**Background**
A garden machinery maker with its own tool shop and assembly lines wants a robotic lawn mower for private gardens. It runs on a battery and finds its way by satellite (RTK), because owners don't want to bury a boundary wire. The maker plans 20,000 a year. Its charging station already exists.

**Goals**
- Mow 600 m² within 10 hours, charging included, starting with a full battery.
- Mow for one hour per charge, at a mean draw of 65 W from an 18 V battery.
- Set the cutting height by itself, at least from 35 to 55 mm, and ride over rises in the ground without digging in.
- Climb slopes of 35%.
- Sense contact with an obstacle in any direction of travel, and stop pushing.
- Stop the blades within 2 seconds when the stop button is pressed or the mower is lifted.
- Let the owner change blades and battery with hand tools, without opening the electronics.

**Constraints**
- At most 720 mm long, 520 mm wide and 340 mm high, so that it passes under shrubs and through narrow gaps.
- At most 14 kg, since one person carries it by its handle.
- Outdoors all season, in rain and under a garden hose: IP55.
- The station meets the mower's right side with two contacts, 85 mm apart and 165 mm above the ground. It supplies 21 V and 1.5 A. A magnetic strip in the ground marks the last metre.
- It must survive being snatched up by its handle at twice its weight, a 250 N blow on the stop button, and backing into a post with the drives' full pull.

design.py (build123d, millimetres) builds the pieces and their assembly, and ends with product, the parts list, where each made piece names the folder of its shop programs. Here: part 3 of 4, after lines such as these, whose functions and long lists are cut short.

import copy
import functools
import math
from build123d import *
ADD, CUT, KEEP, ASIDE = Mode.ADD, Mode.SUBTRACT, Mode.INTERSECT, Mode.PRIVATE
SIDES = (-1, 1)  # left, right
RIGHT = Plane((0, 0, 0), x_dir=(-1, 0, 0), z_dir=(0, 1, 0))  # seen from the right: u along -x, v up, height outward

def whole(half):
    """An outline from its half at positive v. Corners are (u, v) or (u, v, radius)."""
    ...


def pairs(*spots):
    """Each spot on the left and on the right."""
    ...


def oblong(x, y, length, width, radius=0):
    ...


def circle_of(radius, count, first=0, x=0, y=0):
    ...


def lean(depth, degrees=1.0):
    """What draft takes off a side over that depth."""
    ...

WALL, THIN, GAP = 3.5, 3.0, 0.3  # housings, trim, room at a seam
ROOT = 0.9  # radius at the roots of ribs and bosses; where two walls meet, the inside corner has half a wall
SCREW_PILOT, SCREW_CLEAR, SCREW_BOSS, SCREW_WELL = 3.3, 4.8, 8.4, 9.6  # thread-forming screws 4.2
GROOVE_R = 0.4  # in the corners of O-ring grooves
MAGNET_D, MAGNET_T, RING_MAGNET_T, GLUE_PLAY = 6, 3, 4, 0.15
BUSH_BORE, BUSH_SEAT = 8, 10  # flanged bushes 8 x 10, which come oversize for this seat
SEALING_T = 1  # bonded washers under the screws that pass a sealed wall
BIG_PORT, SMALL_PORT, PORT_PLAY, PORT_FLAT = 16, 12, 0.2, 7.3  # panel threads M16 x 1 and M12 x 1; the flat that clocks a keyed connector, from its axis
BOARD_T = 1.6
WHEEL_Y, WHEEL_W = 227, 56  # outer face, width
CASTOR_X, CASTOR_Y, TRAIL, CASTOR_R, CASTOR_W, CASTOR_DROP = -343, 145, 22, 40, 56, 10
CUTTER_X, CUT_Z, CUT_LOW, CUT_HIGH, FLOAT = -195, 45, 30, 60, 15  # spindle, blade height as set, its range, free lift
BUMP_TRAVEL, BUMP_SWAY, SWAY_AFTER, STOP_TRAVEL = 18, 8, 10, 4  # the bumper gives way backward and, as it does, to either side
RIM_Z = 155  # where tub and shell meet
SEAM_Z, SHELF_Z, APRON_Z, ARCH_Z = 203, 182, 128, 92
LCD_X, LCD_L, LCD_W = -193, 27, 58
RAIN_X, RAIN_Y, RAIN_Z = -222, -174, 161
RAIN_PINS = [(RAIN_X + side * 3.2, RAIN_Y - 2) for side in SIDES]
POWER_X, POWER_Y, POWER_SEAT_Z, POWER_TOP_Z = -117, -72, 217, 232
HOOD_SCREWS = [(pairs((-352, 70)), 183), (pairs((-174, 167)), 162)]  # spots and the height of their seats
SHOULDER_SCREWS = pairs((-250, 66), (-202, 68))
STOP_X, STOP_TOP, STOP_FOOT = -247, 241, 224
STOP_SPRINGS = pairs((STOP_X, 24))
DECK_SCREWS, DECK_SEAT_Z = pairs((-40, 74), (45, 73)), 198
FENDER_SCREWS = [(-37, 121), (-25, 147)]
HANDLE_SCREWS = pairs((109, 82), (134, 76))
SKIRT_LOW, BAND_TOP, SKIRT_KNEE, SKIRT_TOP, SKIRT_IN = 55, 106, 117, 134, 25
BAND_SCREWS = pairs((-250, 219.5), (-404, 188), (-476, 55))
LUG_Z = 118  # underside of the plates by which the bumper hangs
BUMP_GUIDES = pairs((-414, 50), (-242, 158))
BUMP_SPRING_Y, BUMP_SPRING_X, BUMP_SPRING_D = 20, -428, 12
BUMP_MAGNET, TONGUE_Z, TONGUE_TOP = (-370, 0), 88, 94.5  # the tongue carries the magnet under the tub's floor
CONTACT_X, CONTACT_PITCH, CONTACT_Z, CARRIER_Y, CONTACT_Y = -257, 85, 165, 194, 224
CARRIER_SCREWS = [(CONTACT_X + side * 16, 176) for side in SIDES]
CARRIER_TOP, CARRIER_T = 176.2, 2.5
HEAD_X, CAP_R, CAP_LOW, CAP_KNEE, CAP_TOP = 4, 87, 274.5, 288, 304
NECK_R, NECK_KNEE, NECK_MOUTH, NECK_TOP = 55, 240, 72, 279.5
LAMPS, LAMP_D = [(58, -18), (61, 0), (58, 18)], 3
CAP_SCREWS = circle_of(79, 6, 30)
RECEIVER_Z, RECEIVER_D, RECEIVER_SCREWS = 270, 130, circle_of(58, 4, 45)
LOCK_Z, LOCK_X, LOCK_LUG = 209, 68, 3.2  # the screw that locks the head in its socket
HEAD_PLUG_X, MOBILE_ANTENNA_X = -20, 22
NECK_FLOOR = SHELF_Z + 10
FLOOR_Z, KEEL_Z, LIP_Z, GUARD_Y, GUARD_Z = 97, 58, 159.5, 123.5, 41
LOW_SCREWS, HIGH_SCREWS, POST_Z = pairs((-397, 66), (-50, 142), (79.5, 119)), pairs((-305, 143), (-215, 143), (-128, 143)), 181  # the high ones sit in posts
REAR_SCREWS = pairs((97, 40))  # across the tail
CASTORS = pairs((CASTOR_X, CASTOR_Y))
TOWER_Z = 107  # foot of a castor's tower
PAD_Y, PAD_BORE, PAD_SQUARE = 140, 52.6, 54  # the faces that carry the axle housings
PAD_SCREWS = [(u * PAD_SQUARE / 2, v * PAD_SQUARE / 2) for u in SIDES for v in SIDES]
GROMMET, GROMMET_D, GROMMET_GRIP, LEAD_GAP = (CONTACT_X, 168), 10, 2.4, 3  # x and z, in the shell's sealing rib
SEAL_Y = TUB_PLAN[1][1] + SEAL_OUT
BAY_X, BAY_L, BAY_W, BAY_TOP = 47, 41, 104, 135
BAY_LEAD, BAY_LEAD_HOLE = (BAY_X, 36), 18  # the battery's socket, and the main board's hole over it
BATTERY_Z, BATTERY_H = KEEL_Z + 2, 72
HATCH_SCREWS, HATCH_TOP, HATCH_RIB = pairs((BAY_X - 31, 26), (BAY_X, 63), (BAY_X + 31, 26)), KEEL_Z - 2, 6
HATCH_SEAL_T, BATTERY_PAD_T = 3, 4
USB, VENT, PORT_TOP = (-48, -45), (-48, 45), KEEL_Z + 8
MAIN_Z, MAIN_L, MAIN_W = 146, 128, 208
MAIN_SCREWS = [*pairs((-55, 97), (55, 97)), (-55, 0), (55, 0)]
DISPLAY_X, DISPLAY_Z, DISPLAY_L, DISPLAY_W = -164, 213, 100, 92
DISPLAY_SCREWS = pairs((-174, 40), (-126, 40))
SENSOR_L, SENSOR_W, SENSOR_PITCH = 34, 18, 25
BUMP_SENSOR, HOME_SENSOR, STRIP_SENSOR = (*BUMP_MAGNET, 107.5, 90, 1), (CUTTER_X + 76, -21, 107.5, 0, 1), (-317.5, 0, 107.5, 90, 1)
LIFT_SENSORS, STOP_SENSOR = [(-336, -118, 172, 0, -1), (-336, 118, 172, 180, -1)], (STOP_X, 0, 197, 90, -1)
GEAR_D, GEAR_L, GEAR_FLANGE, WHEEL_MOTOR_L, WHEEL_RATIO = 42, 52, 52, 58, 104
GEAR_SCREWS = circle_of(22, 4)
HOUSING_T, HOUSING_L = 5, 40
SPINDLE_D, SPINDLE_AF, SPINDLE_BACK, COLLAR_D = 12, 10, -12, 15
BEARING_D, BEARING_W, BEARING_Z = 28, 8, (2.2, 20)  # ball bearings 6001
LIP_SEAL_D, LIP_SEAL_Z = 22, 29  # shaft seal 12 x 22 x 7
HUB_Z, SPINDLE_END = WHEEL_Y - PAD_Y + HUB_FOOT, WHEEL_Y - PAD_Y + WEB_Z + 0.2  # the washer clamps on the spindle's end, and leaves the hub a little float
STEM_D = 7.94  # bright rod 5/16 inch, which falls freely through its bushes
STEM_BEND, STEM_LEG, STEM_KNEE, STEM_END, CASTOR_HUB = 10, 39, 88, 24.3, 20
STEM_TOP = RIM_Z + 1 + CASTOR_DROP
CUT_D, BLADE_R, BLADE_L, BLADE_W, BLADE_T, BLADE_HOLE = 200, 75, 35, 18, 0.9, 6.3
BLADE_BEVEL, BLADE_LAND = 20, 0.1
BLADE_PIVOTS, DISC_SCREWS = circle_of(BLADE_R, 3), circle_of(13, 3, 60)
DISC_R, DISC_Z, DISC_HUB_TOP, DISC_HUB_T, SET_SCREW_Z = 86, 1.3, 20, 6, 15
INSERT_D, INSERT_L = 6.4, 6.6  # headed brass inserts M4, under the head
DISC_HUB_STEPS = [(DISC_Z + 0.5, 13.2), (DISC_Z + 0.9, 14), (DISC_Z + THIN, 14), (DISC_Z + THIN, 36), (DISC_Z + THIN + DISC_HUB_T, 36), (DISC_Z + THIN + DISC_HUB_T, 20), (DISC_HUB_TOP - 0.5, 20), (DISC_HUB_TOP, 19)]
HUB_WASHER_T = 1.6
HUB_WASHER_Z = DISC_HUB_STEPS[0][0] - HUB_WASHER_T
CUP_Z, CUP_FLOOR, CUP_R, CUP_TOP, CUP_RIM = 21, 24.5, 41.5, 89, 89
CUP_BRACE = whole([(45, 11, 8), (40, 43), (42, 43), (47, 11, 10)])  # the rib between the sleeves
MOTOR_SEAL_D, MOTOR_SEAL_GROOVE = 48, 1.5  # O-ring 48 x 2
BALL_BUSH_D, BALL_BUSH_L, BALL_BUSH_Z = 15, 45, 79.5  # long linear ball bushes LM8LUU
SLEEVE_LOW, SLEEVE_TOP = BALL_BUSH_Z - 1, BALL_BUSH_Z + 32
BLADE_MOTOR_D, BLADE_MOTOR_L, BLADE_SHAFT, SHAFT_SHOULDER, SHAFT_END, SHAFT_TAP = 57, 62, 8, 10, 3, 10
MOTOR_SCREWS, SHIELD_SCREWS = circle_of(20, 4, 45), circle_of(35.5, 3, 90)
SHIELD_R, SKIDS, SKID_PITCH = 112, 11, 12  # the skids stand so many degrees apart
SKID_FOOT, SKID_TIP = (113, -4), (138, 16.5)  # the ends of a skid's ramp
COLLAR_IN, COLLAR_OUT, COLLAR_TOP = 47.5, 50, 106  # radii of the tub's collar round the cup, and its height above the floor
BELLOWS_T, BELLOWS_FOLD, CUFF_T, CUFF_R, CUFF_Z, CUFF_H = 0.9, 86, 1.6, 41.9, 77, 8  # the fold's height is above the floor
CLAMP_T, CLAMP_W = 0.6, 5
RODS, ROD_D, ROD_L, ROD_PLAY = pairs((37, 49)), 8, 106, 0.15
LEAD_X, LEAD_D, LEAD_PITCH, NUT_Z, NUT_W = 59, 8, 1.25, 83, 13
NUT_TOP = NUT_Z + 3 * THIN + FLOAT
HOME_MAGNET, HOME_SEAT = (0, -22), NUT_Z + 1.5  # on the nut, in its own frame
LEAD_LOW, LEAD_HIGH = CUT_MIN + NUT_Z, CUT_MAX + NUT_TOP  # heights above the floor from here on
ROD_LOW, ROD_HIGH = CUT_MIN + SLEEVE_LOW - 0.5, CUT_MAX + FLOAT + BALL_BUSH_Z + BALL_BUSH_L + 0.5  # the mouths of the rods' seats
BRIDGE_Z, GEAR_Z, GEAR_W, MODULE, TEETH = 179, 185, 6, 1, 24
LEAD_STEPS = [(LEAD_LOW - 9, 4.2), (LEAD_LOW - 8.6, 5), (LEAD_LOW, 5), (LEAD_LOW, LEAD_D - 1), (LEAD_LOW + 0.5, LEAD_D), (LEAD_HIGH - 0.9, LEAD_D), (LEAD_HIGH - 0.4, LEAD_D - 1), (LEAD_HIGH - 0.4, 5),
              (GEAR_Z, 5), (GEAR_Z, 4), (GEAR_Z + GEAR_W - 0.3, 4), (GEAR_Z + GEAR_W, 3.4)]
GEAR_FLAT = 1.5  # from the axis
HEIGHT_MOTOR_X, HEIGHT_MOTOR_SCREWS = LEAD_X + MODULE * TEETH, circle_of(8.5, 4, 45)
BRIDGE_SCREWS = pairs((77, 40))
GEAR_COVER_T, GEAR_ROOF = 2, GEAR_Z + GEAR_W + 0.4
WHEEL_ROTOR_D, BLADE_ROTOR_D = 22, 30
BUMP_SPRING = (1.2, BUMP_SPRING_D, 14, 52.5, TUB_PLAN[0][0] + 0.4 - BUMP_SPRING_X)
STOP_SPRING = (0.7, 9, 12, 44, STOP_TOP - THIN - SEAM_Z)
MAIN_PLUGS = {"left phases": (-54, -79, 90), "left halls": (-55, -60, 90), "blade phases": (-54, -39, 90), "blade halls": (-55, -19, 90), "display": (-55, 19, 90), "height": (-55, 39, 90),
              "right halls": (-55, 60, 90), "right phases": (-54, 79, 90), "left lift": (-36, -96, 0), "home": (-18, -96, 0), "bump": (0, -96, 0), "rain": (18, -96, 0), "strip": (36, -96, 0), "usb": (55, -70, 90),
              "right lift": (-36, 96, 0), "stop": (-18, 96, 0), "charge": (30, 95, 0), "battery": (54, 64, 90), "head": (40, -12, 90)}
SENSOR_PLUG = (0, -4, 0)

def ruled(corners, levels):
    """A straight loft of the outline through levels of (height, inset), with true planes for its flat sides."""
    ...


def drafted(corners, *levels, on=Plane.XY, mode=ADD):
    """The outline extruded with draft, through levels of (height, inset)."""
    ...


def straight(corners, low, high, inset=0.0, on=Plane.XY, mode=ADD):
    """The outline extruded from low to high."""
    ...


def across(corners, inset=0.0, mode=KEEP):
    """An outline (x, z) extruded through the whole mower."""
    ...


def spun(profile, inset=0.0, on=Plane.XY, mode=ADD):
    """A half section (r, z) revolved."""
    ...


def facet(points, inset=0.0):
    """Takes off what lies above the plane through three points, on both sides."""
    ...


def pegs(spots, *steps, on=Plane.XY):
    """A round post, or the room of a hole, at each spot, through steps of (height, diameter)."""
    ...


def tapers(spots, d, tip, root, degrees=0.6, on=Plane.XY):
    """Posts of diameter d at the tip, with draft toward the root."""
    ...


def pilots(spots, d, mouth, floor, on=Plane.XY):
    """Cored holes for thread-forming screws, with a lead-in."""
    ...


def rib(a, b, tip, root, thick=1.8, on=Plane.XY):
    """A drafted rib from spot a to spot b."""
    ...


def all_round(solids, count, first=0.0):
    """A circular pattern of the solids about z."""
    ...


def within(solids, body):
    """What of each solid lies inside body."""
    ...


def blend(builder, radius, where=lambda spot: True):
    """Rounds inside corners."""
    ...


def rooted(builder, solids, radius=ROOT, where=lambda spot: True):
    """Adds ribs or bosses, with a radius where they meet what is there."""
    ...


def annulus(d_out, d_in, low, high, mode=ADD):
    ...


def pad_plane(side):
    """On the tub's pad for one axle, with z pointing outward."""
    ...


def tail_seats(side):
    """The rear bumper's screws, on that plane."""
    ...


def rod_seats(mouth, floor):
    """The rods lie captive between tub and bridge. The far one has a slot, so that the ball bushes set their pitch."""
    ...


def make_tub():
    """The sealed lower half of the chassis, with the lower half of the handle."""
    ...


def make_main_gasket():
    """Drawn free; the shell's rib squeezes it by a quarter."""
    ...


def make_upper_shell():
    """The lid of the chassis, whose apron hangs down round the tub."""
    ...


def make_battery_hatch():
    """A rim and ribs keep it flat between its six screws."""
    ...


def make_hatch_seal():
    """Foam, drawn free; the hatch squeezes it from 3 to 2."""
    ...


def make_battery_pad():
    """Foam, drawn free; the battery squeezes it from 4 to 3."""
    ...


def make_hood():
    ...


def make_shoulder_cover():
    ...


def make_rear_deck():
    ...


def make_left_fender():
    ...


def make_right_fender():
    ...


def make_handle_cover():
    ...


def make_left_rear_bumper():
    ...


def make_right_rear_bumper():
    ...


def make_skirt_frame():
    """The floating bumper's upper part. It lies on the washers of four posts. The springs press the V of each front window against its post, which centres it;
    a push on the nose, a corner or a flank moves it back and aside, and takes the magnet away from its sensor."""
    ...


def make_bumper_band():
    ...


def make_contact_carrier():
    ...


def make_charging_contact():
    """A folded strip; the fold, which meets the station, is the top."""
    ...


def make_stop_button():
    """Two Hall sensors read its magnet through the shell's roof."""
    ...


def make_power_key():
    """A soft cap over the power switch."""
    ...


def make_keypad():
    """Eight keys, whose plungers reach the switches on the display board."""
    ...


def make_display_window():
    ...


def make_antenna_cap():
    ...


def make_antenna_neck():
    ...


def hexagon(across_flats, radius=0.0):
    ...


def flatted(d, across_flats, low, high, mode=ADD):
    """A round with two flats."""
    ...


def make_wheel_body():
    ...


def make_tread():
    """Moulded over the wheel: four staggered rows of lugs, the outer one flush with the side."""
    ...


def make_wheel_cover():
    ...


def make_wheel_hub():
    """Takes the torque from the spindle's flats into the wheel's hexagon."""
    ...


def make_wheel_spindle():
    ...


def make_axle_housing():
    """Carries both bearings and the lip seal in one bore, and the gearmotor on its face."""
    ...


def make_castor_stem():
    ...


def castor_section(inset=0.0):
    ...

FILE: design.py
def make_castor_half():
    """Two of these, welded face to face, make a barrel-shaped wheel; each one's pin enters the other's socket."""
    face = CASTOR_W / 2
    with BuildPart() as half:
        spun(castor_section())
        spun(castor_section(WALL), mode=CUT)
        add(pegs([(0, 0)], (0, 13.4), (CASTOR_HUB - WALL, 13.8), (CASTOR_HUB - WALL, 25), (face - 1, 25.4)))
        add(tapers([(0, -22)], 6.6, 0, face - 2) + pegs([(0, 22)], (-3, 2.8), (0, 3), (0, 3.6), (face - 2, 4.1)))
        add(within(all_round([rib((5.5, 0), (CASTOR_R, 0), 2, face, 1.8)], 2), spun(castor_section(1.5), mode=ASIDE)))
        add(pegs([(0, 0)], (-1, STEM_D + 0.75), (CASTOR_HUB - 5, STEM_D + 0.3), (CASTOR_HUB, STEM_D + 0.3), (CASTOR_HUB, 19.6), (face + 1, 20)) + pegs([(0, -22)], (-1, 3.3), (face - WALL, 2.8)), mode=CUT)
        annulus(29.4, 27.8, face - 0.6, face + 1, CUT)
    return half.part


# ---------------------------------------------------------------- Cutter and height drive

def blade_outline():
    tip = math.sqrt((CUT_D / 2) ** 2 - (BLADE_W / 2) ** 2) - BLADE_R
    return oblong(tip - BLADE_L / 2, 0, BLADE_L, BLADE_W, 0.8)

def make_blade():
    """Both long edges cut, as the disc turns either way."""
    with BuildPart() as blade:
        straight(blade_outline(), 0, BLADE_T)
        run = (BLADE_T - BLADE_LAND) / math.tan(math.radians(BLADE_BEVEL))
        facet(((0, BLADE_W / 2, BLADE_LAND), (10, BLADE_W / 2, BLADE_LAND), (0, BLADE_W / 2 - run, BLADE_T)))
        Cylinder(BLADE_HOLE / 2, 4, mode=CUT)
    return blade.part


def make_blade_disc():
    top = DISC_Z + THIN
    with BuildPart() as disc:
        spun([(7.1, DISC_Z), (DISC_R, DISC_Z), (DISC_R - 0.2, top + 4), (DISC_R - 2.4, top + 4), (DISC_R - 2.6, top), (7.15, top)])
        add(tapers(BLADE_PIVOTS, 13, DISC_Z + INSERT_L, top - 1, 1))
        add(all_round([rib((21, 0), (DISC_R - 1.5, 0), top + 3, top - 1)], 3, 60) + all_round([rib((21, 0), (BLADE_R - 5, 0), top + 3, top - 1)], 3))
        add(pegs(BLADE_PIVOTS, (0, INSERT_D - 0.08), (DISC_Z + INSERT_L - 0.4, INSERT_D - 0.08), (DISC_Z + INSERT_L + 0.1, INSERT_D + 0.6)) + pegs(DISC_SCREWS, (0, 4.6), (top + 1, 4.6)), mode=CUT)
    return disc.part


def make_disc_hub():
    """The end screw draws it against the shaft's shoulder."""
    with BuildPart() as hub:
        add(pegs([(0, 0)], *DISC_HUB_STEPS))
        add(pegs([(0, 0)], (0, BLADE_SHAFT), (DISC_HUB_TOP - 0.3, BLADE_SHAFT), (DISC_HUB_TOP, BLADE_SHAFT + 0.6)) + pegs(DISC_SCREWS, (0, 4), (12, 4)), mode=CUT)  # M4
        add(pegs([(0, SET_SCREW_Z)], (0, 4), (12, 4), on=Plane.YZ), mode=CUT)  # M4, onto the shaft's flat
    return hub.part


def cup_room(grow=0.0):
    return pegs([(0, 0)], (CUP_FLOOR - grow, 2 * (CUP_R - THIN + grow)), (CUP_TOP + 1, 2 * (CUP_R - THIN + grow + lean(CUP_TOP - CUP_FLOOR, 0.6))))[0]


def make_motor_cup():
    """Holds the blade motor, carries the bellows' inner cuff, slides on the two rods, and rests on the lift nut by its fork."""
    arm_z = CUP_TOP - THIN
    with BuildPart() as cup:
        add(tapers([(0, 0)], 2 * CUP_R, CUP_Z, CUP_TOP))
        add(tapers([(0, 0)], CUP_RIM, arm_z, CUP_TOP, 2))
        drafted(whole([(-12, 42), (30, 61, 8), (48, 61, 8), (LEAD_X + 8, 15, 3)]), (arm_z, 0.1), (CUP_TOP, 0))
        blend(cup, THIN / 2, lambda spot: spot.Z < arm_z + 0.1)
        add(pegs(RODS, (SLEEVE_LOW, 19.7), (CUP_TOP, 20), (SLEEVE_TOP, 19.55)))
        add([rib((4, side * 42), (30, side * 49), CUP_TOP + 10, CUP_TOP - 1, 2) for side in SIDES])
        drafted(CUP_BRACE, (CUP_TOP - 1, -0.1), (CUP_TOP + 8, 0))
        blend(cup, ROOT, lambda spot: min(abs(spot.Z - arm_z), abs(spot.Z - CUP_TOP)) < 0.1)
        add(cup_room(), mode=CUT)
        rooted(cup, tapers(SHIELD_SCREWS, SCREW_BOSS, CUP_Z + 14, CUP_FLOOR - 1), THIN / 2, lambda spot: CUP_FLOOR + 1 < spot.Z < CUP_Z + 13)
        blend(cup, 1.2, lambda spot: spot.Z < CUP_FLOOR + 0.1)
        spun(oblong(MOTOR_SEAL_D / 2 + 1.05, CUP_FLOOR, 2.7, 2 * MOTOR_SEAL_GROOVE, GROOVE_R), mode=CUT)
        add([*pilots(SHIELD_SCREWS, SCREW_PILOT, CUP_Z, CUP_Z + 11.5), *pegs([(0, 0)], (CUP_Z - 1, 22.2), (CUP_FLOOR + 1, 22.2)), *pegs(MOTOR_SCREWS, (CUP_Z - 1, 4.6), (CUP_FLOOR + 1, 4.6)),
             *pegs(RODS, (SLEEVE_LOW - 1, 12), (BALL_BUSH_Z, 12), (BALL_BUSH_Z, BALL_BUSH_D + 0.1), (SLEEVE_TOP + 1, BALL_BUSH_D + 0.68))], mode=CUT)
        straight(oblong(LEAD_X + 5, 0, NUT_W + 11, NUT_W + 0.4, 1), arm_z - 1, CUP_TOP + 1, mode=CUT)  # the fork
    return cup.part


def make_deck_bellows():
    """A rolling bellows: one cuff is clamped on the motor cup, the other is turned over the tub's collar and clamped there, and the fold between them rolls as the deck moves.
    Drawn at the height that is set, with the cuffs free; each is stretched 0.2 onto its seat."""
    inner, outer, cuff, rim = CUFF_R + 0.3, COLLAR_IN - 0.1, CUT_Z + CUFF_Z, COLLAR_OUT - 0.2
    fold, hem, top = (outer - inner) / 2 - 0.01, FLOOR_Z + WALL + 0.3, COLLAR_TOP + BELLOWS_T
    seat, low = CUFF_R + CUFF_T, cuff + (CUFF_H - CLAMP_W) / 2  # the clamp lies between two beads
    with BuildPart() as bellows:
        spun([(CUFF_R, cuff + CUFF_H), (CUFF_R, cuff), (inner, cuff - 1), (inner, BELLOWS_FOLD, fold), (outer, BELLOWS_FOLD, fold), (outer, COLLAR_TOP), (rim, COLLAR_TOP), (rim, hem, ROOT),
              (rim + CUFF_T, hem), (rim + CUFF_T, top, 0.8), (outer - BELLOWS_T, top, 0.8), (outer - BELLOWS_T, BELLOWS_FOLD + BELLOWS_T, fold - BELLOWS_T),
              (inner + BELLOWS_T, BELLOWS_FOLD + BELLOWS_T, fold - BELLOWS_T), (inner + BELLOWS_T, cuff - 1), (seat + CLAMP_T, cuff + 0.4), (seat + CLAMP_T, low), (seat, low),
              (seat, low + CLAMP_W), (seat + CLAMP_T, low + CLAMP_W), (seat + CLAMP_T, cuff + CUFF_H)])
    return bellows.part


def shield_section():
    """Top side of the shield, from its hole to its rim."""
    return [(25.5, CUP_Z), (46, CUP_Z), (SHIELD_R - 5, CUP_Z - 4, 8), (SHIELD_R, 3)]


def shield_underside():
    return [(SHIELD_R - THIN - 0.3, 3), (SHIELD_R - 7.3, CUP_Z - 6.8, 5), (46, CUP_Z - THIN), (25.5, CUP_Z - THIN)]


def make_blade_shield():
    """A comb of skids in front reaches below the blades: the grass passes between them, and rising ground lifts the deck on their ramps."""
    (foot_r, foot_z), (tip_r, tip_z), rim_z = SKID_FOOT, SKID_TIP, shield_section()[-1][1]
    with BuildPart() as skid:
        drafted(oblong(120, 0, 50, 2.6), (foot_z - 1, 0.1), (rim_z, 0), (CUP_Z, 0.2))
        across([(foot_r - 3.4, foot_z), (*SKID_FOOT, 3), SKID_TIP, (tip_r - 0.2, tip_z + 1.5), (101, CUP_Z - 5), (106.3, CUP_Z - 6.5), (foot_r - 3.7, rim_z + 0.2)])
    with BuildPart() as shield:
        spun([*shield_section(), *shield_underside()])
        add([skid.part.rotate(Axis.Z, 180 + SKID_PITCH * (k - (SKIDS - 1) / 2)) for k in range(SKIDS)])
        add(pegs(SHIELD_SCREWS, (CUP_Z - 4, SCREW_CLEAR), (CUP_Z + 1, SCREW_CLEAR)), mode=CUT)
    return shield.part


def magnet_seat(reach=NUT_TOP):
    """The home magnet is pressed down to its floor; the six flats give way to it."""
    mouth = HOME_SEAT + MAGNET_T
    return Pos(*HOME_MAGNET) * ruled(hexagon(MAGNET_D - 0.18), ((HOME_SEAT, 0), (mouth - 0.4, 0), (mouth, -0.3), (reach, -0.3)))


def make_lift_nut():
    """A spool: the cup's fork rests on its lower flange, keeps it from turning, and can rise to the upper one. It is parted across its corners."""
    with BuildPart() as nut:
        for low, high, size, corner in ((NUT_Z, NUT_Z + THIN, NUT_W + 5, 1.5), (NUT_Z + THIN, NUT_TOP - THIN, NUT_W, 3.5), (NUT_TOP - THIN, NUT_TOP, NUT_W + 5, 1.5)):
            straight([(x, y, corner) for x, y in circle_of(size / math.sqrt(2), 4)], low, high)
        straight([(-3, HOME_MAGNET[1]), (3, HOME_MAGNET[1]), (2.6, -6), (-2.6, -6)], NUT_Z, NUT_Z + THIN)  # the home magnet's arm
        add(pegs([HOME_MAGNET], (NUT_Z, MAGNET_D + 3.4), (HOME_SEAT + MAGNET_T, MAGNET_D + 3.4)))
        add(pegs([(0, 0)], (NUT_Z, LEAD_D), (NUT_TOP, LEAD_D)) + [magnet_seat()], mode=CUT)  # M8
    return nut.part


def make_lead_screw():
    """M8, which locks itself."""
    with BuildPart() as screw:
        add(pegs([(0, 0)], *LEAD_STEPS))
        straight(oblong(GEAR_FLAT + 2, 0, 4, 6), GEAR_Z, GEAR_Z + GEAR_W, mode=CUT)
    return screw.part


def make_height_gear():
    """Involute teeth, pressure angle 20 degrees, with a little backlash."""
    pitch_r = MODULE * TEETH / 2
    base, root, tip = pitch_r * math.cos(math.radians(20)), pitch_r - 1.25 * MODULE, pitch_r + MODULE
    roll = lambda r: math.tan(math.acos(base / r)) - math.acos(base / r)
    half = lambda r: (math.pi / 2 * MODULE - 0.1) / (2 * pitch_r) + roll(pitch_r) - roll(max(r, base))
    with BuildPart() as gear:
        with BuildSketch():
            with BuildLine():
                for k in range(TEETH):
                    at = lambda r, side, k=k: Vector(r, 0).rotate(Axis.Z, 360 * k / TEETH + math.degrees(side * half(r)))
                    Line(at(root, -1), at(base, -1))
                    ThreePointArc(at(base, -1), at(pitch_r, -1), at(tip, -1))
                    Line(at(tip, -1), at(tip, 1))
                    ThreePointArc(at(tip, 1), at(pitch_r, 1), at(base, 1))
                    Polyline(at(base, 1), at(root, 1), at(root, -1, k + 1))
            make_face()
        extrude(amount=GEAR_W)
        spun([(4, 2.5), (8.6, 2.5), (8.8, GEAR_W + 1), (3.8, GEAR_W + 1)], mode=CUT)
        add(Solid.make_cylinder(1.98, GEAR_W).split(Plane.YZ.offset(GEAR_FLAT), Keep.BOTTOM), mode=CUT)
    return gear.part


def make_height_bridge():
    """Ties the tops of the rods and the lead screw, and carries the height motor. The ball bushes rise into its two domes."""
    top, rod_top = BRIDGE_Z + THIN, FLOOR_Z + WALL + ROD_L + 0.5
    plan = whole([(22, 64, 14), (48, 64, 14), (86, 50, 8), (103, 16, 8)])
    with BuildPart() as bridge:
        drafted(plan, (BRIDGE_Z, 0), (top + 2.5, 0.2))
        drafted(plan, (top, 2.2), (top + 3, 2), mode=CUT)
        add(pegs(RODS, (top - 1, 28), (ROD_HIGH + THIN, 27), (ROD_HIGH + THIN, 14.2), (rod_top + 2.5, 14)) + tapers([(LEAD_X, 0)], 11, LEAD_HIGH, BRIDGE_Z + 1))
        add(pegs(RODS, (BRIDGE_Z - 1, 22.6), (ROD_HIGH, 21.6)), mode=CUT)
        add(rod_seats(ROD_HIGH, rod_top), mode=CUT)
        add([*pegs([(LEAD_X, 0)], (LEAD_HIGH - 0.1, 5.9), (LEAD_HIGH + 0.4, 5.5), (BRIDGE_Z, 5.25), (top + 1, 5.25)),
             *pegs([(HEIGHT_MOTOR_X, 0)], (BRIDGE_Z - 1, 12.1), (top + 1, 12.1)), *pegs([(HEIGHT_MOTOR_X + x, y) for x, y in HEIGHT_MOTOR_SCREWS], (BRIDGE_Z - 1, 2.9), (top + 1, 2.9)),
             *pegs(BRIDGE_SCREWS, (BRIDGE_Z - 1, SCREW_CLEAR), (top + 1, SCREW_CLEAR))], mode=CUT)
    return bridge.part


def make_gear_cover():
    """Keeps both gears on their shafts and the leads out of their teeth; the bridge's screws hold it."""
    foot, room = BRIDGE_Z + THIN, oblong((LEAD_X + HEIGHT_MOTOR_X) / 2, 0, MODULE * (2 * TEETH + 5), MODULE * (TEETH + 5), 14)
    with BuildPart() as cover:
        drafted(room, (foot, -GEAR_COVER_T), (GEAR_ROOF + 1, 0.2 - GEAR_COVER_T), (GEAR_ROOF + GEAR_COVER_T, 1.2 - GEAR_COVER_T))
        drafted(oblong(BRIDGE_SCREWS[1][0], 0, 11, 2 * BRIDGE_SCREWS[1][1] + 11, 5), (foot, 0), (foot + THIN, 0.1))
        drafted(room, (foot - 1, 0), (GEAR_ROOF, 0.2), mode=CUT)
        blend(cover, GEAR_COVER_T / 2)
        add(pegs(BRIDGE_SCREWS, (foot - 1, SCREW_CLEAR), (foot + THIN + 1, SCREW_CLEAR)), mode=CUT)
    return cover.part


def coil(wire, outer, _coils, _free, fitted):
    with BuildPart() as spring:
        annulus(outer, outer - 2 * wire, 0, fitted)
    return spring.part


def make_bumper_spring():
    return coil(*BUMP_SPRING)


def make_stop_spring():
    return coil(*STOP_SPRING)


# ---------------------------------------------------------------- Circuit boards, bare

def board(corners, holes, d=3.2):
    with BuildPart() as pcb:
        straight(corners, 0, BOARD_T)
        add(pegs(holes, (0, d), (BOARD_T, d)), mode=CUT)
    return pcb.part


def make_main_board():
    """The battery's leads rise through its large hole."""
    with BuildPart() as pcb:
        add(board(oblong(0, 0, MAIN_L, MAIN_W, 3), MAIN_SCREWS))
        add(pegs([BAY_LEAD], (0, BAY_LEAD_HOLE), (BOARD_T, BAY_LEAD_HOLE)), mode=CUT)
    return pcb.part


def make_display_board():
    return board(oblong(0, 0, DISPLAY_L, DISPLAY_W, 3), [(x - DISPLAY_X, y) for x, y in DISPLAY_SCREWS])


def make_sensor_board():
    return board(oblong(0, 0, SENSOR_L, SENSOR_W, 1), circle_of(SENSOR_PITCH / 2, 2))


def strip_outline():
    return oblong(0, 0, SENSOR_L + 6, SENSOR_W + 4, 3)


def make_strip_board():
    """Its magnetometer follows the magnetic strip that leads into the charging station."""
    return board(strip_outline(), circle_of(SENSOR_PITCH / 2, 2))


def make_receiver_board():
    """Its ground pour is the antenna's ground plane."""
    with BuildPart() as pcb:
        add(pegs([(0, 0)], (0, RECEIVER_D), (BOARD_T, RECEIVER_D)))
        add(pegs(RECEIVER_SCREWS, (0, 3.2), (BOARD_T, 3.2)), mode=CUT)
    return pcb.part


# ---------------------------------------------------------------- Bought parts

def round_part(*steps, bore=()):
    with BuildPart() as part:
        add(pegs([(0, 0)], *steps))
        if bore:
            add(pegs([(0, 0)], *bore), mode=CUT)
    return part.part


def ring(d_out, d_in, low, high):
    return round_part((low, d_out), (high, d_out), bore=((low, d_in), (high, d_in)))


def tapping_screw(d, length):
    """Pan head, thread forming."""
    head, high = 1.9 * d, 0.83 * d
    with BuildPart() as screw:
        add(pegs([(0, 0)], (-length, 0.2 * d), (0.8 * d - length, d), (0, d), (0, head), (0.58 * high, head), (high, 0.65 * head)))
        for turn in (0, 90):
            with Locations(Pos(0, 0, high) * Rot(0, 0, turn)):
                Box(d, 0.2 * d, high, mode=CUT)
    return screw.part


def socket_screw(d, length, head, high, key, domed=False):
    with BuildPart() as screw:
        add(pegs([(0, 0)], (-length, 0.8 * d), (0.1 * d - length, d), (0, d), (0, head), (high * (0.25 if domed else 0.9), head), (high, head * (0.55 if domed else 0.9))))
        straight(hexagon(key), 0.4 * high, high, mode=CUT)
    return screw.part


def set_screw(length):
    with BuildPart() as screw:
        add(pegs([(0, 0)], (-length, 2.5), (0.7 - length, 4), (0, 4)))
        straight(hexagon(2), -0.4 * length, 0, mode=CUT)
    return screw.part


def make_set_collar():
    """DIN 705 A."""
    with BuildPart() as collar:
        add(ring(16, BUSH_BORE, 0, 8))
        add(pegs([(0, 4)], (0, 4), (9, 4), on=Plane.YZ), mode=CUT)  # M4
    return collar.part


def make_blade_screw():
    """The shoulder leaves the blade free to swing."""
    with BuildPart() as screw:
        add(pegs([(0, 0)], (-2.8, 7), (-1.3, 11), (-0.3, 11), (-0.3, 6), (DISC_Z, 6), (DISC_Z, 4), (DISC_Z + 7.5, 4)))
        straight(hexagon(3), -2.8, -0.8, mode=CUT)
    return screw.part


def hexagon_nut(d, across_flats, high):
    with BuildPart() as nut:
        straight(hexagon(across_flats), 0, high)
        Cylinder(d / 2, 2 * high, mode=CUT)
    return nut.part


def o_ring(bore, cord):
    with BuildPart() as seal:
        Torus((bore + cord) / 2, cord / 2)
    return seal.part


def make_flanged_bush():
    """As delivered; its seat closes the bore by 0.03."""
    return round_part((-9, 9.4), (-8.2, BUSH_SEAT + 0.05), (0, BUSH_SEAT + 0.05), (0, 15), (1, 15), bore=((-9, BUSH_BORE + 0.1), (1, BUSH_BORE + 0.1)))


def make_blade_insert():
    """Its lower end is flush with the disc, so that the screw's shoulder tightens on brass."""
    return round_part((0, INSERT_D), (INSERT_L, INSERT_D), (INSERT_L, INSERT_D + 1.6), (INSERT_L + 1, INSERT_D + 1.6), bore=((0, 4), (INSERT_L + 1, 4)))


def ear_clamp(radius):
    """A stepless band, pinched shut at its ear."""
    with BuildPart() as clamp:
        annulus(2 * (radius + CLAMP_T), 2 * radius, 0, CLAMP_W)
        straight(oblong(-radius - 1.9, 0, 3, 7, 0.8), 0, CLAMP_W)
    return clamp.part


def make_lip_seal():
    """Its lip and spring face the water outside; the spindle is pushed in from its back, over a fitting sleeve."""
    with BuildPart() as seal:
        spun([(6, 5), (7.2, 3), (7.2, 0), (11, 0), (11, 7), (9.6, 7), (9.6, 1.5), (8.4, 1.5), (8.4, 6.5), (6.6, 6.5)])
    return seal.part


def make_ball_bush():
    return round_part((0, BALL_BUSH_D - 0.6), (0.3, BALL_BUSH_D), (BALL_BUSH_L - 0.3, BALL_BUSH_D), (BALL_BUSH_L, BALL_BUSH_D - 0.6), bore=((0, ROD_D + 0.04), (BALL_BUSH_L, ROD_D + 0.04)))


def make_hub_cap():
    return round_part((0, 16), (2.5, 16), (5, 11), (6.3, 5), bore=((0, STEM_D - 0.08), (4.6, STEM_D - 0.08)))


def make_grommet():
    """Each of its two holes grips one lead. It is slit, and is put round the leads once their plug has passed the bare hole; the slit, which the hole presses shut, isn't drawn"""
    with BuildPart() as grommet:
        add(pegs([(0, 0)], (-2, 14), (0, 14), (0, GROMMET_D + 0.9), (GROMMET_GRIP + 0.1, GROMMET_D + 0.9), (GROMMET_GRIP + 0.1, 11.6), (GROMMET_GRIP + 2, 9.5)))
        add(pegs(pairs((0, LEAD_GAP / 2)), (-2, 1.8), (GROMMET_GRIP + 2, 1.8)), mode=CUT)
    return grommet.part


def make_gearbox_case():
    """Planetary gearbox: flange with pilot and four M4 holes, and the ring gear."""
    with BuildPart() as case:
        add(pegs([(0, 0)], (-GEAR_L, GEAR_D), (-9, GEAR_D), (-9, GEAR_FLANGE), (0, GEAR_FLANGE), (0, BEARING_D - 0.05), (1.6, BEARING_D - 0.05), (2, BEARING_D - 0.8)))
        add(pegs([(0, 0)], (-GEAR_L, 35), (-14, 35), (-14, 23), (2, 23)) + pegs(GEAR_SCREWS, (-8.5, 4), (0, 4)), mode=CUT)
    return case.part


def make_gearbox_carrier():
    """Three stages of three planets on their carriers; the last one has the socket for the spindle's flats."""
    with BuildPart() as carrier:
        add(pegs([(0, 0)], (-18, 33), (-14.5, 33), (-14.5, 22), (-1.2, 22)))
        for stage in range(3):
            top = -18 - 11 * stage
            add(pegs(circle_of(10.8, 3, 40 * stage), (top - 8, 12.8), (top, 12.8)))
            if stage:
                add(pegs([(0, 0)], (top, 30), (top + 3, 30), (top + 3, 7.6), (top + 10, 7.6)))
        flatted(SPINDLE_D + 0.1, SPINDLE_AF + 0.1, SPINDLE_BACK - 1, 0, CUT)
    return carrier.part


def make_wheel_motor_stator():
    end = -GEAR_L - WHEEL_MOTOR_L
    return round_part((end, GEAR_D - 2), (end + 1, GEAR_D), (-GEAR_L, GEAR_D), bore=((end + 4, 5.1), (end + 12, 5.1), (end + 12, WHEEL_ROTOR_D + 1), (-GEAR_L - 8, WHEEL_ROTOR_D + 1), (-GEAR_L - 8, 5.1), (-GEAR_L, 5.1)))


def make_wheel_motor_rotor():
    """With the first stage's sun on its shaft."""
    end = -GEAR_L - WHEEL_MOTOR_L
    return round_part((end + 5, 5), (end + 14, 5), (end + 14, WHEEL_ROTOR_D), (-GEAR_L - 10, WHEEL_ROTOR_D), (-GEAR_L - 10, 5), (-GEAR_L + 3, 5), (-GEAR_L + 3, 7.6), (-41, 7.6))


def make_blade_motor_stator():
    top = CUP_FLOOR + BLADE_MOTOR_L
    with BuildPart() as stator:
        add(pegs([(0, 0)], (CUP_FLOOR - 2, 22), (CUP_FLOOR, 22), (CUP_FLOOR, BLADE_MOTOR_D), (CUP_FLOOR + 12, BLADE_MOTOR_D), (CUP_FLOOR + 12, BLADE_MOTOR_D - 1), (top - 14, BLADE_MOTOR_D - 1),
                 (top - 14, BLADE_MOTOR_D), (top - 2, BLADE_MOTOR_D), (top, BLADE_MOTOR_D - 4)))
        add(pegs([(0, 0)], (CUP_FLOOR - 2, SHAFT_SHOULDER + 0.1), (CUP_FLOOR + 12, SHAFT_SHOULDER + 0.1), (CUP_FLOOR + 12, BLADE_ROTOR_D + 1), (top - 14, BLADE_ROTOR_D + 1), (top - 14, BLADE_SHAFT + 0.1),
                 (top - 3, BLADE_SHAFT + 0.1)) + pegs(MOTOR_SCREWS, (CUP_FLOOR, 4), (CUP_FLOOR + 9.5, 4)), mode=CUT)
    return stator.part


def make_blade_motor_rotor():
    top = CUP_FLOOR + BLADE_MOTOR_L
    with BuildPart() as rotor:
        add(pegs([(0, 0)], (SHAFT_END, BLADE_SHAFT - 1), (SHAFT_END + 0.5, BLADE_SHAFT - 0.02), (DISC_HUB_TOP, BLADE_SHAFT - 0.02), (DISC_HUB_TOP, SHAFT_SHOULDER), (CUP_FLOOR + 14, SHAFT_SHOULDER),
                 (CUP_FLOOR + 14, BLADE_ROTOR_D), (top - 16, BLADE_ROTOR_D), (top - 16, BLADE_SHAFT), (top - 4, BLADE_SHAFT)))
        straight(oblong(5.5, 0, 4, 8), SET_SCREW_Z - 3, SET_SCREW_Z + 3, mode=CUT)  # the flat
        add(pegs([(0, 0)], (SHAFT_END, 4), (SHAFT_END + SHAFT_TAP, 4)), mode=CUT)  # M4
    return rotor.part


def make_height_motor():
    """Gearbox, can and encoder; the face is at z = 0."""
    with BuildPart() as motor:
        add(pegs([(0, 0)], (-64, 19.8), (-53.7, 19.8), (-53.7, 21.9), (-21.7, 21.9), (-21.7, 22), (0, 22), (0, 12), (2, 12)))
        add(pegs([(0, 0)], (-4, 4.2), (2, 4.2)) + pegs(HEIGHT_MOTOR_SCREWS, (-4, 2.5), (0, 2.5)), mode=CUT)
    return motor.part


def make_height_motor_shaft():
    with BuildPart() as shaft:
        add(pegs([(0, 0)], (-3.9, 4), (11.6, 4), (12, 3.2)))
        straight(oblong(GEAR_FLAT + 2, 0, 4, 6), GEAR_Z - BRIDGE_Z, 12, mode=CUT)
    return shaft.part


def make_battery():
    """Two rows of five 18650 cells in a case, with a plug on top. The pack floats in its bay, and the socket's funnel centres it."""
    with BuildPart() as battery:
        straight(oblong(0, 0, BAY_L - 1, BAY_W - 2, 6), 0, BATTERY_H)
        chamfer(battery.edges().filter_by(Plane.XY), 1.5)
        add(pegs([(0, BAY_LEAD[1])], (BATTERY_H, 11), (BATTERY_H + 7, 11), (BATTERY_H + 8, 9)))
    return battery.part


def keyed(body, low, high):
    """A connector with the flat on its thread that clocks it in its hole."""
    with BuildPart() as connector:
        add(body)
        straight(oblong(PORT_FLAT + 2, 0, 4, BIG_PORT), low, high, mode=CUT)
    return connector.part


def make_battery_socket():
    return keyed(round_part((-WALL - 1.5, 20), (-WALL, 20), (-WALL, BIG_PORT), (5.5, BIG_PORT), bore=((-WALL - 1.5, 14.4), (-WALL, 11.6), (2.5, 11.6))), -WALL, 5.5)


def make_head_socket():
    return keyed(round_part((-12, BIG_PORT), (0, BIG_PORT), (0, 20), (2, 20), (2, 15), (7, 15), bore=((0, 11), (5.8, 11), (7, 13.4))), -12, 0)


def make_head_plug():
    return keyed(round_part((-12, 8.4), (-11, 10), (-6.3, 10), (-6.3, BIG_PORT), (0, BIG_PORT), (0, 20), (2, 20), (2, 12), (9, 12)), -6.3, 0)


def make_usb_socket():
    return round_part((-4, 16), (-2, 20), (0, 20), (0, BIG_PORT), (16, BIG_PORT))


def make_vent():
    return round_part((-5, 14), (-4, 17), (0, 17), (0, SMALL_PORT), (12, SMALL_PORT), bore=((-2, 7), (12, 7)))


def make_power_switch():
    return round_part((-16, SMALL_PORT), (0, SMALL_PORT), (0, 15), (2, 15), (2, 8), (5, 8))


def block(length, width, high, radius=0.0):
    with BuildPart() as part:
        straight(oblong(0, 0, length, width, radius), 0, high)
    return part.part


def make_patch_antenna():
    """Two stacked patches, for two bands, on the screening can of their filters and amplifier."""
    return round_part((0, 56), (4, 56), (4, 62), (10, 62), (10, 48), (15, 48))


# ---------------------------------------------------------------- Assembly

def downward(spots, z, frame=Location()):
    """Places whose z points up, as for screws that are driven down."""
    return [frame * Pos(x, y, z) for x, y in spots]


def upward(spots, z, frame=Location()):
    return [frame * Pos(x, y, z) * Rot(180, 0, 0) for x, y in spots]


def sensor_place(x, y, z, turn, up):
    return Pos(x, y, z) * Rot(0, 0, turn) * Rot(0 if up > 0 else 180, 0, 0)


def named(piece, *numbers):
    return [f"{piece}-{n}" for n in numbers]


def first(piece, count):
    return named(piece, *range(1, count + 1))


def half_of(piece, each, n):
    """The copies of the left (n = 1) or the right (n = 2) side."""
    return named(piece, *range((n - 1) * each + 1, n * each + 1))


UP, DOWN, LEFT = [0, 0, 1], [0, 0, -1], [0, -1, 0]


def put(copies, way=None, travel=30):
    step = {"put": [copies] if isinstance(copies, str) else copies}
    return {**step, "from": way, "travel": travel} if way else step


def group(name, *steps):
    return {"group": name, "steps": list(steps)}


def cable(d, finish, *corners, carried=0):
    """A lead through corners, each bent to 3.4 diameters. The first so many corners ride on the cutting deck."""
    spots = [Vector(corner) for corner in corners]
    ways = [(b - a).normalized() for a, b in zip(spots, spots[1:])]
    through = [(0, spots[0], ways[0])]
    for k, (a, b) in enumerate(zip(ways, ways[1:]), 1):
        reach = 3.4 * d * math.tan(math.radians(a.get_angle(b)) / 2)
        through += [(k, spot, way) for spot, way in ((spots[k] - a * reach, a), (spots[k] + b * reach, b)) if (spot - through[-1][1]).length > 1]
    through.append((len(ways), spots[-1], ways[-1]))
    return {"d": d, "finish": finish, "through": [["deck" if k < carried else "chassis", [round(v, 1) for v in spot], [round(v, 3) for v in way]] for k, spot, way in through]}


def twin(*corners):
    """A supply pair and a signal pair, side by side."""
    return [cable(1.6, finish, *(Vector(corner) + Vector(0.7, 0.8, -0.5) * side for corner in corners)) for side, finish in zip(SIDES, ("black rubber", "grey plastic"))]


def arch(plug, way, start, span=21, aside=0):
    """The last corners of a lead that rises beside the main board from the height start, and arches down into a plug."""
    x, y, _ = MAIN_PLUGS[plug]
    x, y = x - aside * way[1], y + aside * way[0]
    out, top = (x + span * way[0], y + span * way[1]), MAIN_Z + 13 + span / 2
    return (*out, start), (*out, top), (x, y, top), (x, y, MAIN_Z + BOARD_T + 4)


def out_of(place, plug, *heights):
    """The first corners of a lead that leaves a plug on a small board."""
    return [(place * Pos(plug[0], plug[1], z)).position for z in heights]


if __name__ == "__main__":
    axles = [pad_plane(side).location for side in SIDES]
    wheels = [axle * Pos(0, 0, WHEEL_Y - PAD_Y) for axle in axles]
    castors = [Pos(x, y, 0) for x, y in CASTORS]
    castor_hubs = [castor * Pos(TRAIL, 0, CASTOR_R) * Rot(90, 0, 0) for castor in castors]  # z points to the left
    collars = [place for castor, hub in zip(castors, castor_hubs) for place in (hub * Pos(0, 0, -CASTOR_HUB - 8.3), castor * Pos(0, 0, TOWER_Z - 9))]
    guide, cutter, head = Pos(CUTTER_X, 0, 0), Pos(CUTTER_X, 0, CUT_Z), Pos(HEAD_X, 0, 0)
    blades = [cutter * Rot(0, 0, 120 * k) * Pos(BLADE_R, 0, 0) for k in range(3)]
    sensors = [sensor_place(*sensor) for sensor in (BUMP_SENSOR, HOME_SENSOR, *LIFT_SENSORS, STOP_SENSOR)]
    display, receiver = Pos(DISPLAY_X, 0, DISPLAY_Z), head * Pos(0, 0, RECEIVER_Z)
    strip, lifter = sensor_place(*STRIP_SENSOR), cutter * Pos(LEAD_X, 0, 0) * Rot(0, 0, 45)

    long_screw, short_screw, small_screw = tapping_screw(4.2, 16), tapping_screw(4.2, 13), tapping_screw(2.9, 9.5)
    cap_screw, button_screw = socket_screw(4, 12, 7, 4, 3), socket_screw(4, 10, 7.6, 2.2, 2.5, True)
    sealing_washer, ring_magnet = ring(8, 4.2, 0, SEALING_T), ring(14, 4.2, 0, RING_MAGNET_T)
    magnet, bush, gear = round_part((0, MAGNET_D), (MAGNET_T, MAGNET_D)), make_flanged_bush(), make_height_gear()

    def at(places, piece):
        return [place * piece for place in places]

    assembly = Compound(children=[
        make_tub(),  # Tub-1
        make_main_gasket(),  # Main gasket-1
        make_upper_shell(),  # Upper shell-1

        *at(upward(LOW_SCREWS + REAR_SCREWS, RIM_Z - WALL) + upward(HIGH_SCREWS, POST_Z - WALL), long_screw),  # Shell screw
        make_hood(),  # Hood-1
        *at([place for spots, z in HOOD_SCREWS for place in upward(spots, z - WALL - SEALING_T)], long_screw),  # Hood screw
        make_shoulder_cover(),  # Shoulder cover-1
        *at(upward(SHOULDER_SCREWS, SEAM_Z - WALL - SEALING_T), long_screw),  # Shoulder screw
        make_rear_deck(),  # Rear deck-1
        *at(upward(DECK_SCREWS, DECK_SEAT_Z - WALL - SEALING_T), long_screw),  # Deck screw
        *at([place for spots, z in (*HOOD_SCREWS, (SHOULDER_SCREWS, SEAM_Z), (DECK_SCREWS, DECK_SEAT_Z)) for place in upward(spots, z - WALL)], sealing_washer),  # Roof washer
        make_left_fender(),  # Left fender-1
        make_right_fender(),  # Right fender-1
        *at(downward(pairs(*FENDER_SCREWS), SHELF_Z + WALL), short_screw),  # Fender screw
        make_handle_cover(),  # Handle cover-1
        *at(upward(HANDLE_SCREWS, RIM_Z - WALL), long_screw),  # Handle screw
        make_left_rear_bumper(),  # Left rear bumper-1
        make_right_rear_bumper(),  # Right rear bumper-1
        *at([place for side, axle in zip(SIDES, axles) for place in downward(tail_seats(side), WALL, axle)], short_screw),  # Rear bumper screw

        make_skirt_frame(),  # Skirt frame-1
        make_bumper_band(),  # Bumper band-1
        *at(upward(BAND_SCREWS, BAND_TOP - WALL), long_screw),  # Band screw
        Pos(*BUMP_MAGNET, TONGUE_Z) * ring(14, 3.2, 0, RING_MAGNET_T),  # Bumper magnet-1
        Pos(*BUMP_MAGNET, TONGUE_Z + RING_MAGNET_T) * small_screw,  # Magnet screw-1
        *at([Pos(BUMP_SPRING_X, side * BUMP_SPRING_Y, LUG_Z + WALL + 0.3 + BUMP_SPRING_D / 2) * Rot(0, 90, 0) for side in SIDES], make_bumper_spring()),  # Bumper spring
        *at(upward(BUMP_GUIDES, LUG_Z - 0.2), ring(30, 4.3, 0, 1.5)),  # Guide washer
        *at(upward(BUMP_GUIDES, LUG_Z - 1.7), long_screw),  # Guide screw

        make_contact_carrier(),  # Contact carrier-1
        *at(downward(CARRIER_SCREWS, CARRIER_TOP), small_screw),  # Carrier screw
        *at([RIGHT.location * Pos(-CONTACT_X + side * CONTACT_PITCH / 2, CONTACT_Z, CONTACT_Y) for side in SIDES], make_charging_contact()),  # Charging contact
        *at(downward(RAIN_PINS, RAIN_Z), round_part((-10, 2.5), (0, 2.5), (0, 3.4), (5, 3.4), (6.5, 1.6))),  # Rain pin
        *at([Plane((GROMMET[0], side * (SEAL_Y - GROMMET_GRIP / 2), GROMMET[1]), x_dir=(1, 0, 0), z_dir=(0, side, 0)).location for side in SIDES], make_grommet()),  # Grommet
        make_stop_button(),  # Stop button-1
        Pos(STOP_X, 0, SEAM_Z + STOP_TRAVEL) * magnet,  # Stop magnet-1
        *at(downward(STOP_SPRINGS, SEAM_Z), make_stop_spring()),  # Stop spring
        make_power_key(),  # Power key-1
        Pos(POWER_X, POWER_Y, POWER_SEAT_Z) * make_power_switch(),  # Power switch-1
        make_keypad(),  # Keypad-1
        make_display_window(),  # Display window-1
        display * make_display_board(),  # Display board-1
        Pos(LCD_X, 0, DISPLAY_Z + BOARD_T) * block(LCD_L + 7, LCD_W + 8, 9),  # LCD-1
        *at(upward(DISPLAY_SCREWS, DISPLAY_Z), small_screw),  # Display screw
        *at(sensors, make_sensor_board()),  # Sensor board
        *at([place for sensor in sensors for place in downward(circle_of(SENSOR_PITCH / 2, 2), BOARD_T, sensor)], small_screw),  # Sensor screw
        strip * make_strip_board(),  # Strip board-1
        *at(downward(circle_of(SENSOR_PITCH / 2, 2), BOARD_T, strip), small_screw),  # Strip screw
        Pos(0, 0, MAIN_Z) * make_main_board(),  # Main board-1
        *at(downward(MAIN_SCREWS, MAIN_Z + BOARD_T), small_screw),  # Board screw
        Pos(*USB, KEEL_Z) * make_usb_socket(),  # USB socket-1
        Pos(*VENT, KEEL_Z) * make_vent(),  # Vent-1
        Pos(BAY_X, 0, BATTERY_Z) * make_battery(),  # Battery-1
        Pos(*BAY_LEAD, BAY_TOP + WALL) * make_battery_socket(),  # Battery socket-1
        Pos(BAY_X, -12, BAY_TOP - BATTERY_PAD_T) * make_battery_pad(),  # Battery pad-1
        Pos(0, 0, HATCH_TOP) * make_hatch_seal(),  # Hatch seal-1
        make_battery_hatch(),  # Battery hatch-1
        *at(upward(HATCH_SCREWS, HATCH_TOP - WALL), long_screw),  # Hatch screw

        head * make_antenna_neck(),  # Antenna neck-1
        head * make_antenna_cap(),  # Antenna cap-1
        head * Pos(0, 0, NECK_TOP + 1) * o_ring(2 * NECK_MOUTH - 2, 2),  # Cap seal-1
        *at(upward(CAP_SCREWS, NECK_TOP - THIN, head), small_screw),  # Cap screw
        *at(downward(LAMPS, RECEIVER_Z + 4, head), round_part((0, LAMP_D), (22, LAMP_D))),  # Light pipe
        receiver * make_receiver_board(),  # Receiver board-1
        *at(downward(RECEIVER_SCREWS, BOARD_T, receiver), small_screw),  # Receiver screw
        receiver * Pos(0, 0, BOARD_T) * make_patch_antenna(),  # Satellite antenna-1
        head * Pos(MOBILE_ANTENNA_X, 0, NECK_FLOOR + WALL) * block(16, 70, 0.8, 2),  # Mobile antenna-1
        head * Pos(HEAD_PLUG_X, 0, NECK_FLOOR + WALL) * make_head_plug(),  # Head plug-1
        head * Pos(HEAD_PLUG_X, 0, SHELF_Z) * make_head_socket(),  # Head socket-1
        *at([Pos(*USB, PORT_TOP), Pos(*BAY_LEAD, BAY_TOP + WALL), *(head * Pos(HEAD_PLUG_X, 0, z) * Rot(180, 0, 0) for z in (SHELF_Z - WALL, NECK_FLOOR))], hexagon_nut(BIG_PORT, 19, 2.5)),  # Socket nut
        *at(downward([VENT], PORT_TOP) + upward([(POWER_X, POWER_Y)], POWER_SEAT_Z - WALL), hexagon_nut(SMALL_PORT, 14, 2)),  # Panel nut
        Pos(LOCK_X + LOCK_LUG, 0, LOCK_Z) * Rot(0, 90, 0) * short_screw,  # Head lock screw-1

        *at(axles, make_axle_housing()),  # Axle housing
        *at([place for axle in axles for place in downward(PAD_SCREWS, HOUSING_T, axle)], long_screw),  # Housing screw
        *at([axle * Pos(0, 0, -0.75) for axle in axles], o_ring(GEAR_FLANGE, 2)),  # Housing seal
        *at([axle * Pos(0, 0, LIP_SEAL_Z + 0.3) for axle in axles], make_lip_seal()),  # Lip seal
        *at([axle * Pos(0, 0, z) for axle in axles for z in BEARING_Z], ring(BEARING_D, 17.7, 0, BEARING_W)),  # Bearing outer ring
        *at([axle * Pos(0, 0, z) for axle in axles for z in BEARING_Z], ring(17.1, SPINDLE_D, 0, BEARING_W)),  # Bearing inner ring
        *at(axles, make_wheel_spindle()),  # Wheel spindle
        *at(axles, make_gearbox_case()),  # Gearbox case
        *at(axles, make_gearbox_carrier()),  # Gearbox carrier
        *at(axles, make_wheel_motor_stator()),  # Wheel motor stator
        *at(axles, make_wheel_motor_rotor()),  # Wheel motor rotor
        *at([place for axle in axles for place in downward(GEAR_SCREWS, HOUSING_T, axle)], sealing_washer),  # Gearbox washer
        *at([place for axle in axles for place in downward(GEAR_SCREWS, HOUSING_T + SEALING_T, axle)], cap_screw),  # Gearbox screw
        *at(wheels, make_wheel_hub()),  # Wheel hub
        *at(wheels, make_wheel_body()),  # Wheel body
        *at(wheels, make_tread()),  # Tread
        *at(wheels, make_wheel_cover()),  # Wheel cover
        *at([axle * Pos(0, 0, SPINDLE_END) for axle in axles], ring(30, 6.4, 0, 1.5)),  # Wheel washer
        *at([axle * Pos(0, 0, SPINDLE_END + 1.5) for axle in axles], ring(9.9, 6.1, 0, 1.6)),  # Lock washer
        *at([axle * Pos(0, 0, SPINDLE_END + 3.1) for axle in axles], socket_screw(6, 16, 10.5, 3.3, 4, True)),  # Wheel screw

        *at(castors, make_castor_stem()),  # Castor stem
        *at([hub * turn for hub in castor_hubs for turn in (Location(), Rot(180, 0, 0))], make_castor_half()),  # Castor half
        *at([hub * Pos(0, 0, CASTOR_HUB + 0.3) for hub in castor_hubs], make_hub_cap()),  # Hub cap
        *at(collars, make_set_collar()),  # Set collar
        *at([collar * Pos(4 + STEM_D / 2, 0, 4) * Rot(0, 90, 0) for collar in collars], set_screw(4)),  # Collar screw
        *at([place for spot in CASTORS for place in upward([spot], TOWER_Z) + downward([spot], RIM_Z)], bush),  # Castor bush
        *at(downward(CASTORS, STEM_TOP), ring_magnet),  # Lift magnet
        *at(downward(CASTORS, STEM_TOP + RING_MAGNET_T), button_screw),  # Castor screw

        guide * make_deck_bellows(),  # Deck bellows-1
        guide * Pos(0, 0, FLOOR_Z + WALL + 0.8) * ear_clamp(COLLAR_OUT - 0.2 + CUFF_T),  # Collar clamp-1
        cutter * Pos(0, 0, CUFF_Z + (CUFF_H - CLAMP_W) / 2) * ear_clamp(CUFF_R + CUFF_T),  # Cup clamp-1
        *at(downward(RODS, FLOOR_Z + WALL, guide), round_part((0, ROD_D - 1), (0.5, ROD_D), (ROD_L - 0.5, ROD_D), (ROD_L, ROD_D - 1))),  # Guide rod
        guide * make_height_bridge(),  # Height bridge-1
        guide * make_gear_cover(),  # Gear cover-1
        *at(downward(BRIDGE_SCREWS, BRIDGE_Z + 2 * THIN, guide), long_screw),  # Bridge screw
        guide * Pos(HEIGHT_MOTOR_X, 0, BRIDGE_Z) * make_height_motor(),  # Height motor-1
        guide * Pos(HEIGHT_MOTOR_X, 0, BRIDGE_Z) * Rot(0, 0, 180 / TEETH) * make_height_motor_shaft(),  # Height motor shaft-1
        *at(downward(HEIGHT_MOTOR_SCREWS, BRIDGE_Z + THIN, guide * Pos(HEIGHT_MOTOR_X, 0, 0)), socket_screw(2.5, 6, 4.5, 2.5, 2)),  # Height motor screw
        guide * Pos(HEIGHT_MOTOR_X, 0, GEAR_Z) * Rot(0, 0, 180 / TEETH) * gear,  # Height gear-1
        guide * Pos(LEAD_X, 0, GEAR_Z) * gear,  # Height gear-2
        guide * Pos(LEAD_X, 0, 0) * make_lead_screw(),  # Lead screw-1
        lifter * make_lift_nut(),  # Lift nut-1
        lifter * Pos(*HOME_MAGNET, HOME_SEAT) * magnet,  # Home magnet-1
        cutter * make_motor_cup(),  # Motor cup-1
        *at(downward(RODS, BALL_BUSH_Z, cutter), make_ball_bush()),  # Ball bush
        cutter * Pos(0, 0, CUP_FLOOR - MOTOR_SEAL_GROOVE / 2) * o_ring(MOTOR_SEAL_D, 2),  # Motor seal-1
        cutter * make_blade_motor_stator(),  # Blade motor stator-1
        cutter * make_blade_motor_rotor(),  # Blade motor rotor-1
        *at(upward(MOTOR_SCREWS, CUP_Z, cutter), cap_screw),  # Blade motor screw
        cutter * make_blade_shield(),  # Blade shield-1
        *at(upward(SHIELD_SCREWS, CUP_Z - THIN, cutter), short_screw),  # Shield screw
        cutter * make_disc_hub(),  # Disc hub-1
        cutter * Pos(9.5, 0, SET_SCREW_Z) * Rot(0, 90, 0) * set_screw(6),  # Hub set screw-1
        cutter * Pos(0, 0, HUB_WASHER_Z) * ring(12, 4.3, 0, HUB_WASHER_T),  # Hub washer-1
        *at(upward([(0, 0)], HUB_WASHER_Z, cutter), button_screw),  # Hub end screw
        cutter * make_blade_disc(),  # Blade disc-1
        *at(upward(DISC_SCREWS, DISC_Z, cutter), button_screw),  # Disc screw
        *at(blades, make_blade()),  # Blade
        *at(blades, make_blade_screw()),  # Blade screw
        *at(downward(BLADE_PIVOTS, DISC_Z, cutter), make_blade_insert()),  # Blade insert
    ])

    def made(name, material, finish, **more):
        return {name: {"folder": name.lower().replace(" ", "_"), "material": material, "finish": finish, **more}}

    def bought(name, what, material, finish, grams, **more):
        return {name: {"bought": what, "material": material, "finish": finish, "grams": grams, **more}}

    def standard(what, *names):
        return {name: {"bought": what} for name in names}

    def outdoor(what, *names):
        return {name: {"bought": what, "finish": "zinc flake steel"} for name in names}

    def threads(male, d, pitch, spots, start, end):
        return [{"male": male, "d": d, "pitch": pitch, "from": [x, y, start], "to": [x, y, end]} for x, y in spots]

    DARK, GREY, RED, WHITE = "#2b2b2d plastic", "#414245 plastic", "#d01c2a plastic", "#f1f1ef plastic"
    WHEEL_DRIVE = f"brushless motor 18 V 25 W with Hall sensor encoder, on a planetary gearbox 42 mm, {WHEEL_RATIO}:1"
    BLADE_MOTOR = "brushless motor 57 mm, 18 V 80 W, 2800 rpm, 0.27 N m, with Hall sensor encoder, sealed ball bearings 6000 and 608, and a shouldered 8 mm shaft with a flat and an M4 end hole"
    HEIGHT_MOTOR = "planetary gear motor 22 mm, 12 V, 90 rpm, 0.25 N m, with encoder and suppression capacitor"
    BEARING, SEALING_WASHER = "ball bearing 6001-2RS, 12 x 28 x 8", "bonded seal washer M4, 4.2 x 8 x 1, stainless steel with an EPDM lip"
    ROOF_SCREWS = [*first("Hood screw", 4), *first("Shoulder screw", 4), *first("Deck screw", 4)]
    CENTRE, GEARMOTOR = [(0, 0)], ("Gearbox case", "Gearbox carrier", "Wheel motor stator", "Wheel motor rotor")
    HANDS, SWAY = [(1, "left", -1), (2, "right", 1)], round(math.degrees((BUMP_SWAY - GAP / 2) / (SWAY_AFTER - BUMP_GUIDES[0][0])), 2)

    def drive_steps(n, hand, side):
        out, inward = [0, side, 0], [0, -side, 0]
        bearing = lambda k: [f"Bearing inner ring-{k}", f"Bearing outer ring-{k}"]
        return [group(f"{hand} spindle", put(f"Wheel spindle-{n}"), put(bearing(2 * n - 1), inward, 30), put(bearing(2 * n), out, 50)),
                group(f"{hand} drive", put(f"Axle housing-{n}"), put(f"Lip seal-{n}", inward, 45), put(f"@{hand} spindle", inward, 70), put([f"{part}-{n}" for part in GEARMOTOR], inward, 30),
                      put(half_of("Gearbox washer", 4, n), out, 50), put(half_of("Gearbox screw", 4, n), out, 50), put(f"Housing seal-{n}", inward, 120)),
                put(f"@{hand} drive", out, 130), put(half_of("Housing screw", 4, n), out, 50),
                group(f"{hand} castor", put(f"Castor stem-{n}"), put(f"Set collar-{2 * n - 1}", LEFT, 60), put(f"Set collar-{2 * n}", UP, 70), put(half_of("Collar screw", 2, n), [1, 0, 0], 10)),
                put(f"Castor bush-{2 * n - 1}", DOWN, 20), put(f"Castor bush-{2 * n}", UP, 20), put(f"@{hand} castor", DOWN, 80), put(f"Lift magnet-{n}", UP, 20), put(f"Castor screw-{n}", UP, 20)]

    def roof_steps(start, travel):
        return [put(f"@roof screw {k}", DOWN, travel) for k in range(start, start + 4)]

    def castor_steps(n, hand, _):
        return [group(f"{hand} castor wheel", put(f"Castor half-{2 * n}"), put(f"Castor half-{2 * n - 1}", LEFT, 20)), put(f"@{hand} castor wheel", LEFT, 60), put(f"Hub cap-{n}", LEFT, 20)]

    def wheel_steps(n, hand, side):
        out = [0, side, 0]
        return [put(f"{hand.title()} rear bumper-1", out, 30), put(half_of("Rear bumper screw", 2, n), out, 30), put(f"Wheel hub-{n}", out, 30),
                group(f"{hand} tyre", put(f"Wheel body-{n}"), put(f"Tread-{n}", out, 60)), put(f"@{hand} tyre", out, 60),  # the tread is moulded on, not pushed on
                put(f"Wheel washer-{n}", out, 30), put(f"Lock washer-{n}", out, 30), put(f"Wheel screw-{n}", out, 50), put(f"Wheel cover-{n}", out, 20)]

    FRONT, BACK, BLACK, RED_LEAD, GREY_LEAD = (-1, 0), (1, 0), "black rubber", "red plastic", "grey plastic"
    bump, home, left_lift, right_lift, stop = (out_of(sensor, SENSOR_PLUG, BOARD_T + 4, BOARD_T + 19) for sensor in sensors)
